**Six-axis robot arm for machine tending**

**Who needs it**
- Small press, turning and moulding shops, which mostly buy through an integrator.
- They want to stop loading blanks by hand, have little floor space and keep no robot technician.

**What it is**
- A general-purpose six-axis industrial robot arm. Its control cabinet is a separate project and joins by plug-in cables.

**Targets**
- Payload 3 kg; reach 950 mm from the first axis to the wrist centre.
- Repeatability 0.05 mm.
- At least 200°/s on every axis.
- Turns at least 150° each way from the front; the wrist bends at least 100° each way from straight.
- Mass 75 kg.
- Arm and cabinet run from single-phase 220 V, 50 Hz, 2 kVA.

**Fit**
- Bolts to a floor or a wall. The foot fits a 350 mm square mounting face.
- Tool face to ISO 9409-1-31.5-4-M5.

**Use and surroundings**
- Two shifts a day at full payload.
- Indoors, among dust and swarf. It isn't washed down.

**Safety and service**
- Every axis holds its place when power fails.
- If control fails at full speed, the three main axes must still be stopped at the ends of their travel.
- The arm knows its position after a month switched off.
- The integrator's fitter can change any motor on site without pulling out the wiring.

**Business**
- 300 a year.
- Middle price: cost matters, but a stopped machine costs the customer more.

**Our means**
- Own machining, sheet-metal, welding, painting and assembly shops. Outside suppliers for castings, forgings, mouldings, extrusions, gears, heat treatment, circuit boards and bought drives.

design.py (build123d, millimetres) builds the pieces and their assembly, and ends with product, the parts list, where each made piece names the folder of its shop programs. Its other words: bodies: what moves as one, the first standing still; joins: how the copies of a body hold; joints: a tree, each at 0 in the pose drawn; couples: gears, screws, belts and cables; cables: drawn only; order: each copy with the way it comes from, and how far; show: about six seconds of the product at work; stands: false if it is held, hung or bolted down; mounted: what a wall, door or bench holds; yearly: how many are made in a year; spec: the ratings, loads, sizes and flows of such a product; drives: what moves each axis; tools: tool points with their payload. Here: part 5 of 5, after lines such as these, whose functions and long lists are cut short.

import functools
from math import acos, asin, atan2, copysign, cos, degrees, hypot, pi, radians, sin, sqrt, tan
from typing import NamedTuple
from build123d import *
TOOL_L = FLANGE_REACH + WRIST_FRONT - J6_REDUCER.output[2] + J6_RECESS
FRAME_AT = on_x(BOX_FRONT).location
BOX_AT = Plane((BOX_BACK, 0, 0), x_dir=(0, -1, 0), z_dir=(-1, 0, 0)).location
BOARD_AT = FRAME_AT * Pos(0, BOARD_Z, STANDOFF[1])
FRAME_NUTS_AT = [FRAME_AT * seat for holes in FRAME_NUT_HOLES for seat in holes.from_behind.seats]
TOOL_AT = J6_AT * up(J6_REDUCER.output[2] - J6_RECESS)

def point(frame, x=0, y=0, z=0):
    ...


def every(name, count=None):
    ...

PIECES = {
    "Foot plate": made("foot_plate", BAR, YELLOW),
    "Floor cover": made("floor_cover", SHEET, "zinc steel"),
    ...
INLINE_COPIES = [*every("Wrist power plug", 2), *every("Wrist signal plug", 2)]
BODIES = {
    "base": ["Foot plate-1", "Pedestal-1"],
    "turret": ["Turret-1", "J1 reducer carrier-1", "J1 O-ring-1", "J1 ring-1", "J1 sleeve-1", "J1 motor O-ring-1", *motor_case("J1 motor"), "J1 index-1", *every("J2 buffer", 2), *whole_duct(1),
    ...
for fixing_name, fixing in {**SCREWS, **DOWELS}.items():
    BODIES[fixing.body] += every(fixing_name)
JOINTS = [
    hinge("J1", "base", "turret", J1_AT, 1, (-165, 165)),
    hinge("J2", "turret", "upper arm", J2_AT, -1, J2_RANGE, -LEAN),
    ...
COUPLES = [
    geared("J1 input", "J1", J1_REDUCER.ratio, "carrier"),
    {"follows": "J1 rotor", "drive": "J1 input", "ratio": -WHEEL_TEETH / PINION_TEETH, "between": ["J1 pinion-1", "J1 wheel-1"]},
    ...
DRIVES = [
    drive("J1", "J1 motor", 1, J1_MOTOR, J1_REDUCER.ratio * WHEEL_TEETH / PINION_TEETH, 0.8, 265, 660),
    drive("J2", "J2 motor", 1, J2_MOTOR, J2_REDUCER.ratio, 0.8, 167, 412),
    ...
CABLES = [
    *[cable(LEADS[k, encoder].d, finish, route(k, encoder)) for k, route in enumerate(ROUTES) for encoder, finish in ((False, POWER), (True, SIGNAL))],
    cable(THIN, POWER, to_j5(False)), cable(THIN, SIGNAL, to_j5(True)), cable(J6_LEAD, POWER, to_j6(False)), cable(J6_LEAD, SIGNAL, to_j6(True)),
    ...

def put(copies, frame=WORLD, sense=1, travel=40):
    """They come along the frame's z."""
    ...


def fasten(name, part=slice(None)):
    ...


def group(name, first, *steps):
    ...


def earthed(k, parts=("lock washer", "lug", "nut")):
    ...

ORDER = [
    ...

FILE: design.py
    group("frame", "Box frame-1", *[put(copy, at, travel=8) for copy, at in zip(every("Frame nut", 4), FRAME_NUTS_AT)],
          put([*every("Standoff", 4), "Earth stud-1"], FRAME_AT, -1), *earthed(0)),
    put("@frame", FRAME_AT), fasten("Frame screw"),
    put("Battery board-1", BOARD_AT), fasten("Board screw"),
    group("box", "Connector box-1", put("Earth stud-2", BOX_AT, -1), *earthed(1),
          put(["Power socket-1", "Signal socket-1"], BOX_AT, travel=80), fasten("Power socket screw"), fasten("Socket screw")), put("@box", FRAME_AT, travel=80),
    fasten("Box screw", slice(0, 2)), fasten("Box screw", slice(2, 4)),
]

product = {
    "name": "Six-axis industrial robot arm",
    "yearly": 300,
    "pieces": PIECES,
    "bodies": BODIES,
    # The covers' faces and the box's corners also get liquid sealant against dust, which holds nothing
    "joins": [["Foot dowel-1", "Foot plate-1", "press"], ["Turret dowel-1", "J1 ring-1", "press"],
              *[[copy, "Upper arm-1", "press"] for copy in every("Arm dowel")],
              ["Neck dowel-1", "Black ring-1", "press"], ["Neck dowel-2", "Fork-1", "press"], ["Flange dowel-1", "Tool flange-1", "press"],
              ["Stop pin-1", "Pedestal-1", "glue"], ["Stop bush-1", "Stop pin-1", "press"], ["J1 seal-1", "J1 reducer input-1", "press"],
              ["Carrier dowel-1", "J1 ring-1", "press"], *[[f"{joint} input seal-1", f"{joint} adapter-1", "press"] for joint in ("J2", "J3")],
              ["Dust plug-1", "Fork-1", "press"], ["Cable channel-1", "Wrist body-1", "glue"],
              ["J1 sleeve-1", "J1 ring-1", "glue"], ["J4 sleeve-1", "Black ring-1", "glue"],
              ["J4 seal-1", "Elbow housing-1", "press"], ["Nose seal-1", "Nose-1", "press"],
              ["J4 bearing inner ring-1", "J4 drive tube-1", "press"], ["J5 bearing outer ring-1", "Wrist body-1", "press"],
              ["Cable guide-1", "Wrist body-1", "press"], *[[copy, "Plug bracket-1", "snap"] for copy in INLINE_COPIES],
              ["Clip stud-1", "Floor cover-1", "press"],
              *[[copy, "Box frame-1", "press"] for copy in (*every("Standoff", 4), *every("Frame nut", 4), "Earth stud-1")],
              ["Earth stud-2", "Connector box-1", "press"]],
    "joints": JOINTS,
    "couples": COUPLES,
    "drives": DRIVES,
    "tools": [{"on": "Tool flange-1", "at": point(TOOL_AT, z=TOOL_L), "payload_kg": 3}],
    "cables": CABLES,
    "order": ORDER,
    "show": [{"move": {"J1": -70, "J2": 55, "J3": 30, "J5": -15}, "seconds": 1.3},
             {"move": {"J2": 80, "J3": 42, "J5": -52, "J6": 90}, "seconds": 0.7},
             {"move": {"J2": 30, "J3": 0, "J5": 30}, "seconds": 0.8},
             {"move": {"J1": 100, "J2": 45, "J3": 25, "J4": 90, "J5": 25, "J6": -90}, "seconds": 1.5},
             {"move": {"J2": 70, "J3": -10, "J5": -95, "J6": -270}, "seconds": 1},
             {"move": {"J1": 0, "J2": 0, "J3": 0, "J4": 0, "J5": 0, "J6": 0}, "seconds": 1.5}],
    "stands": False,  # it is bolted down, and works behind a guard
    "mounted": ["Foot plate-1"],
    "spec": {"grams": 75000, "volts": 220, "watts": 2000, "mates": [["Tool flange-1", "PCD 31.5"]]},
}
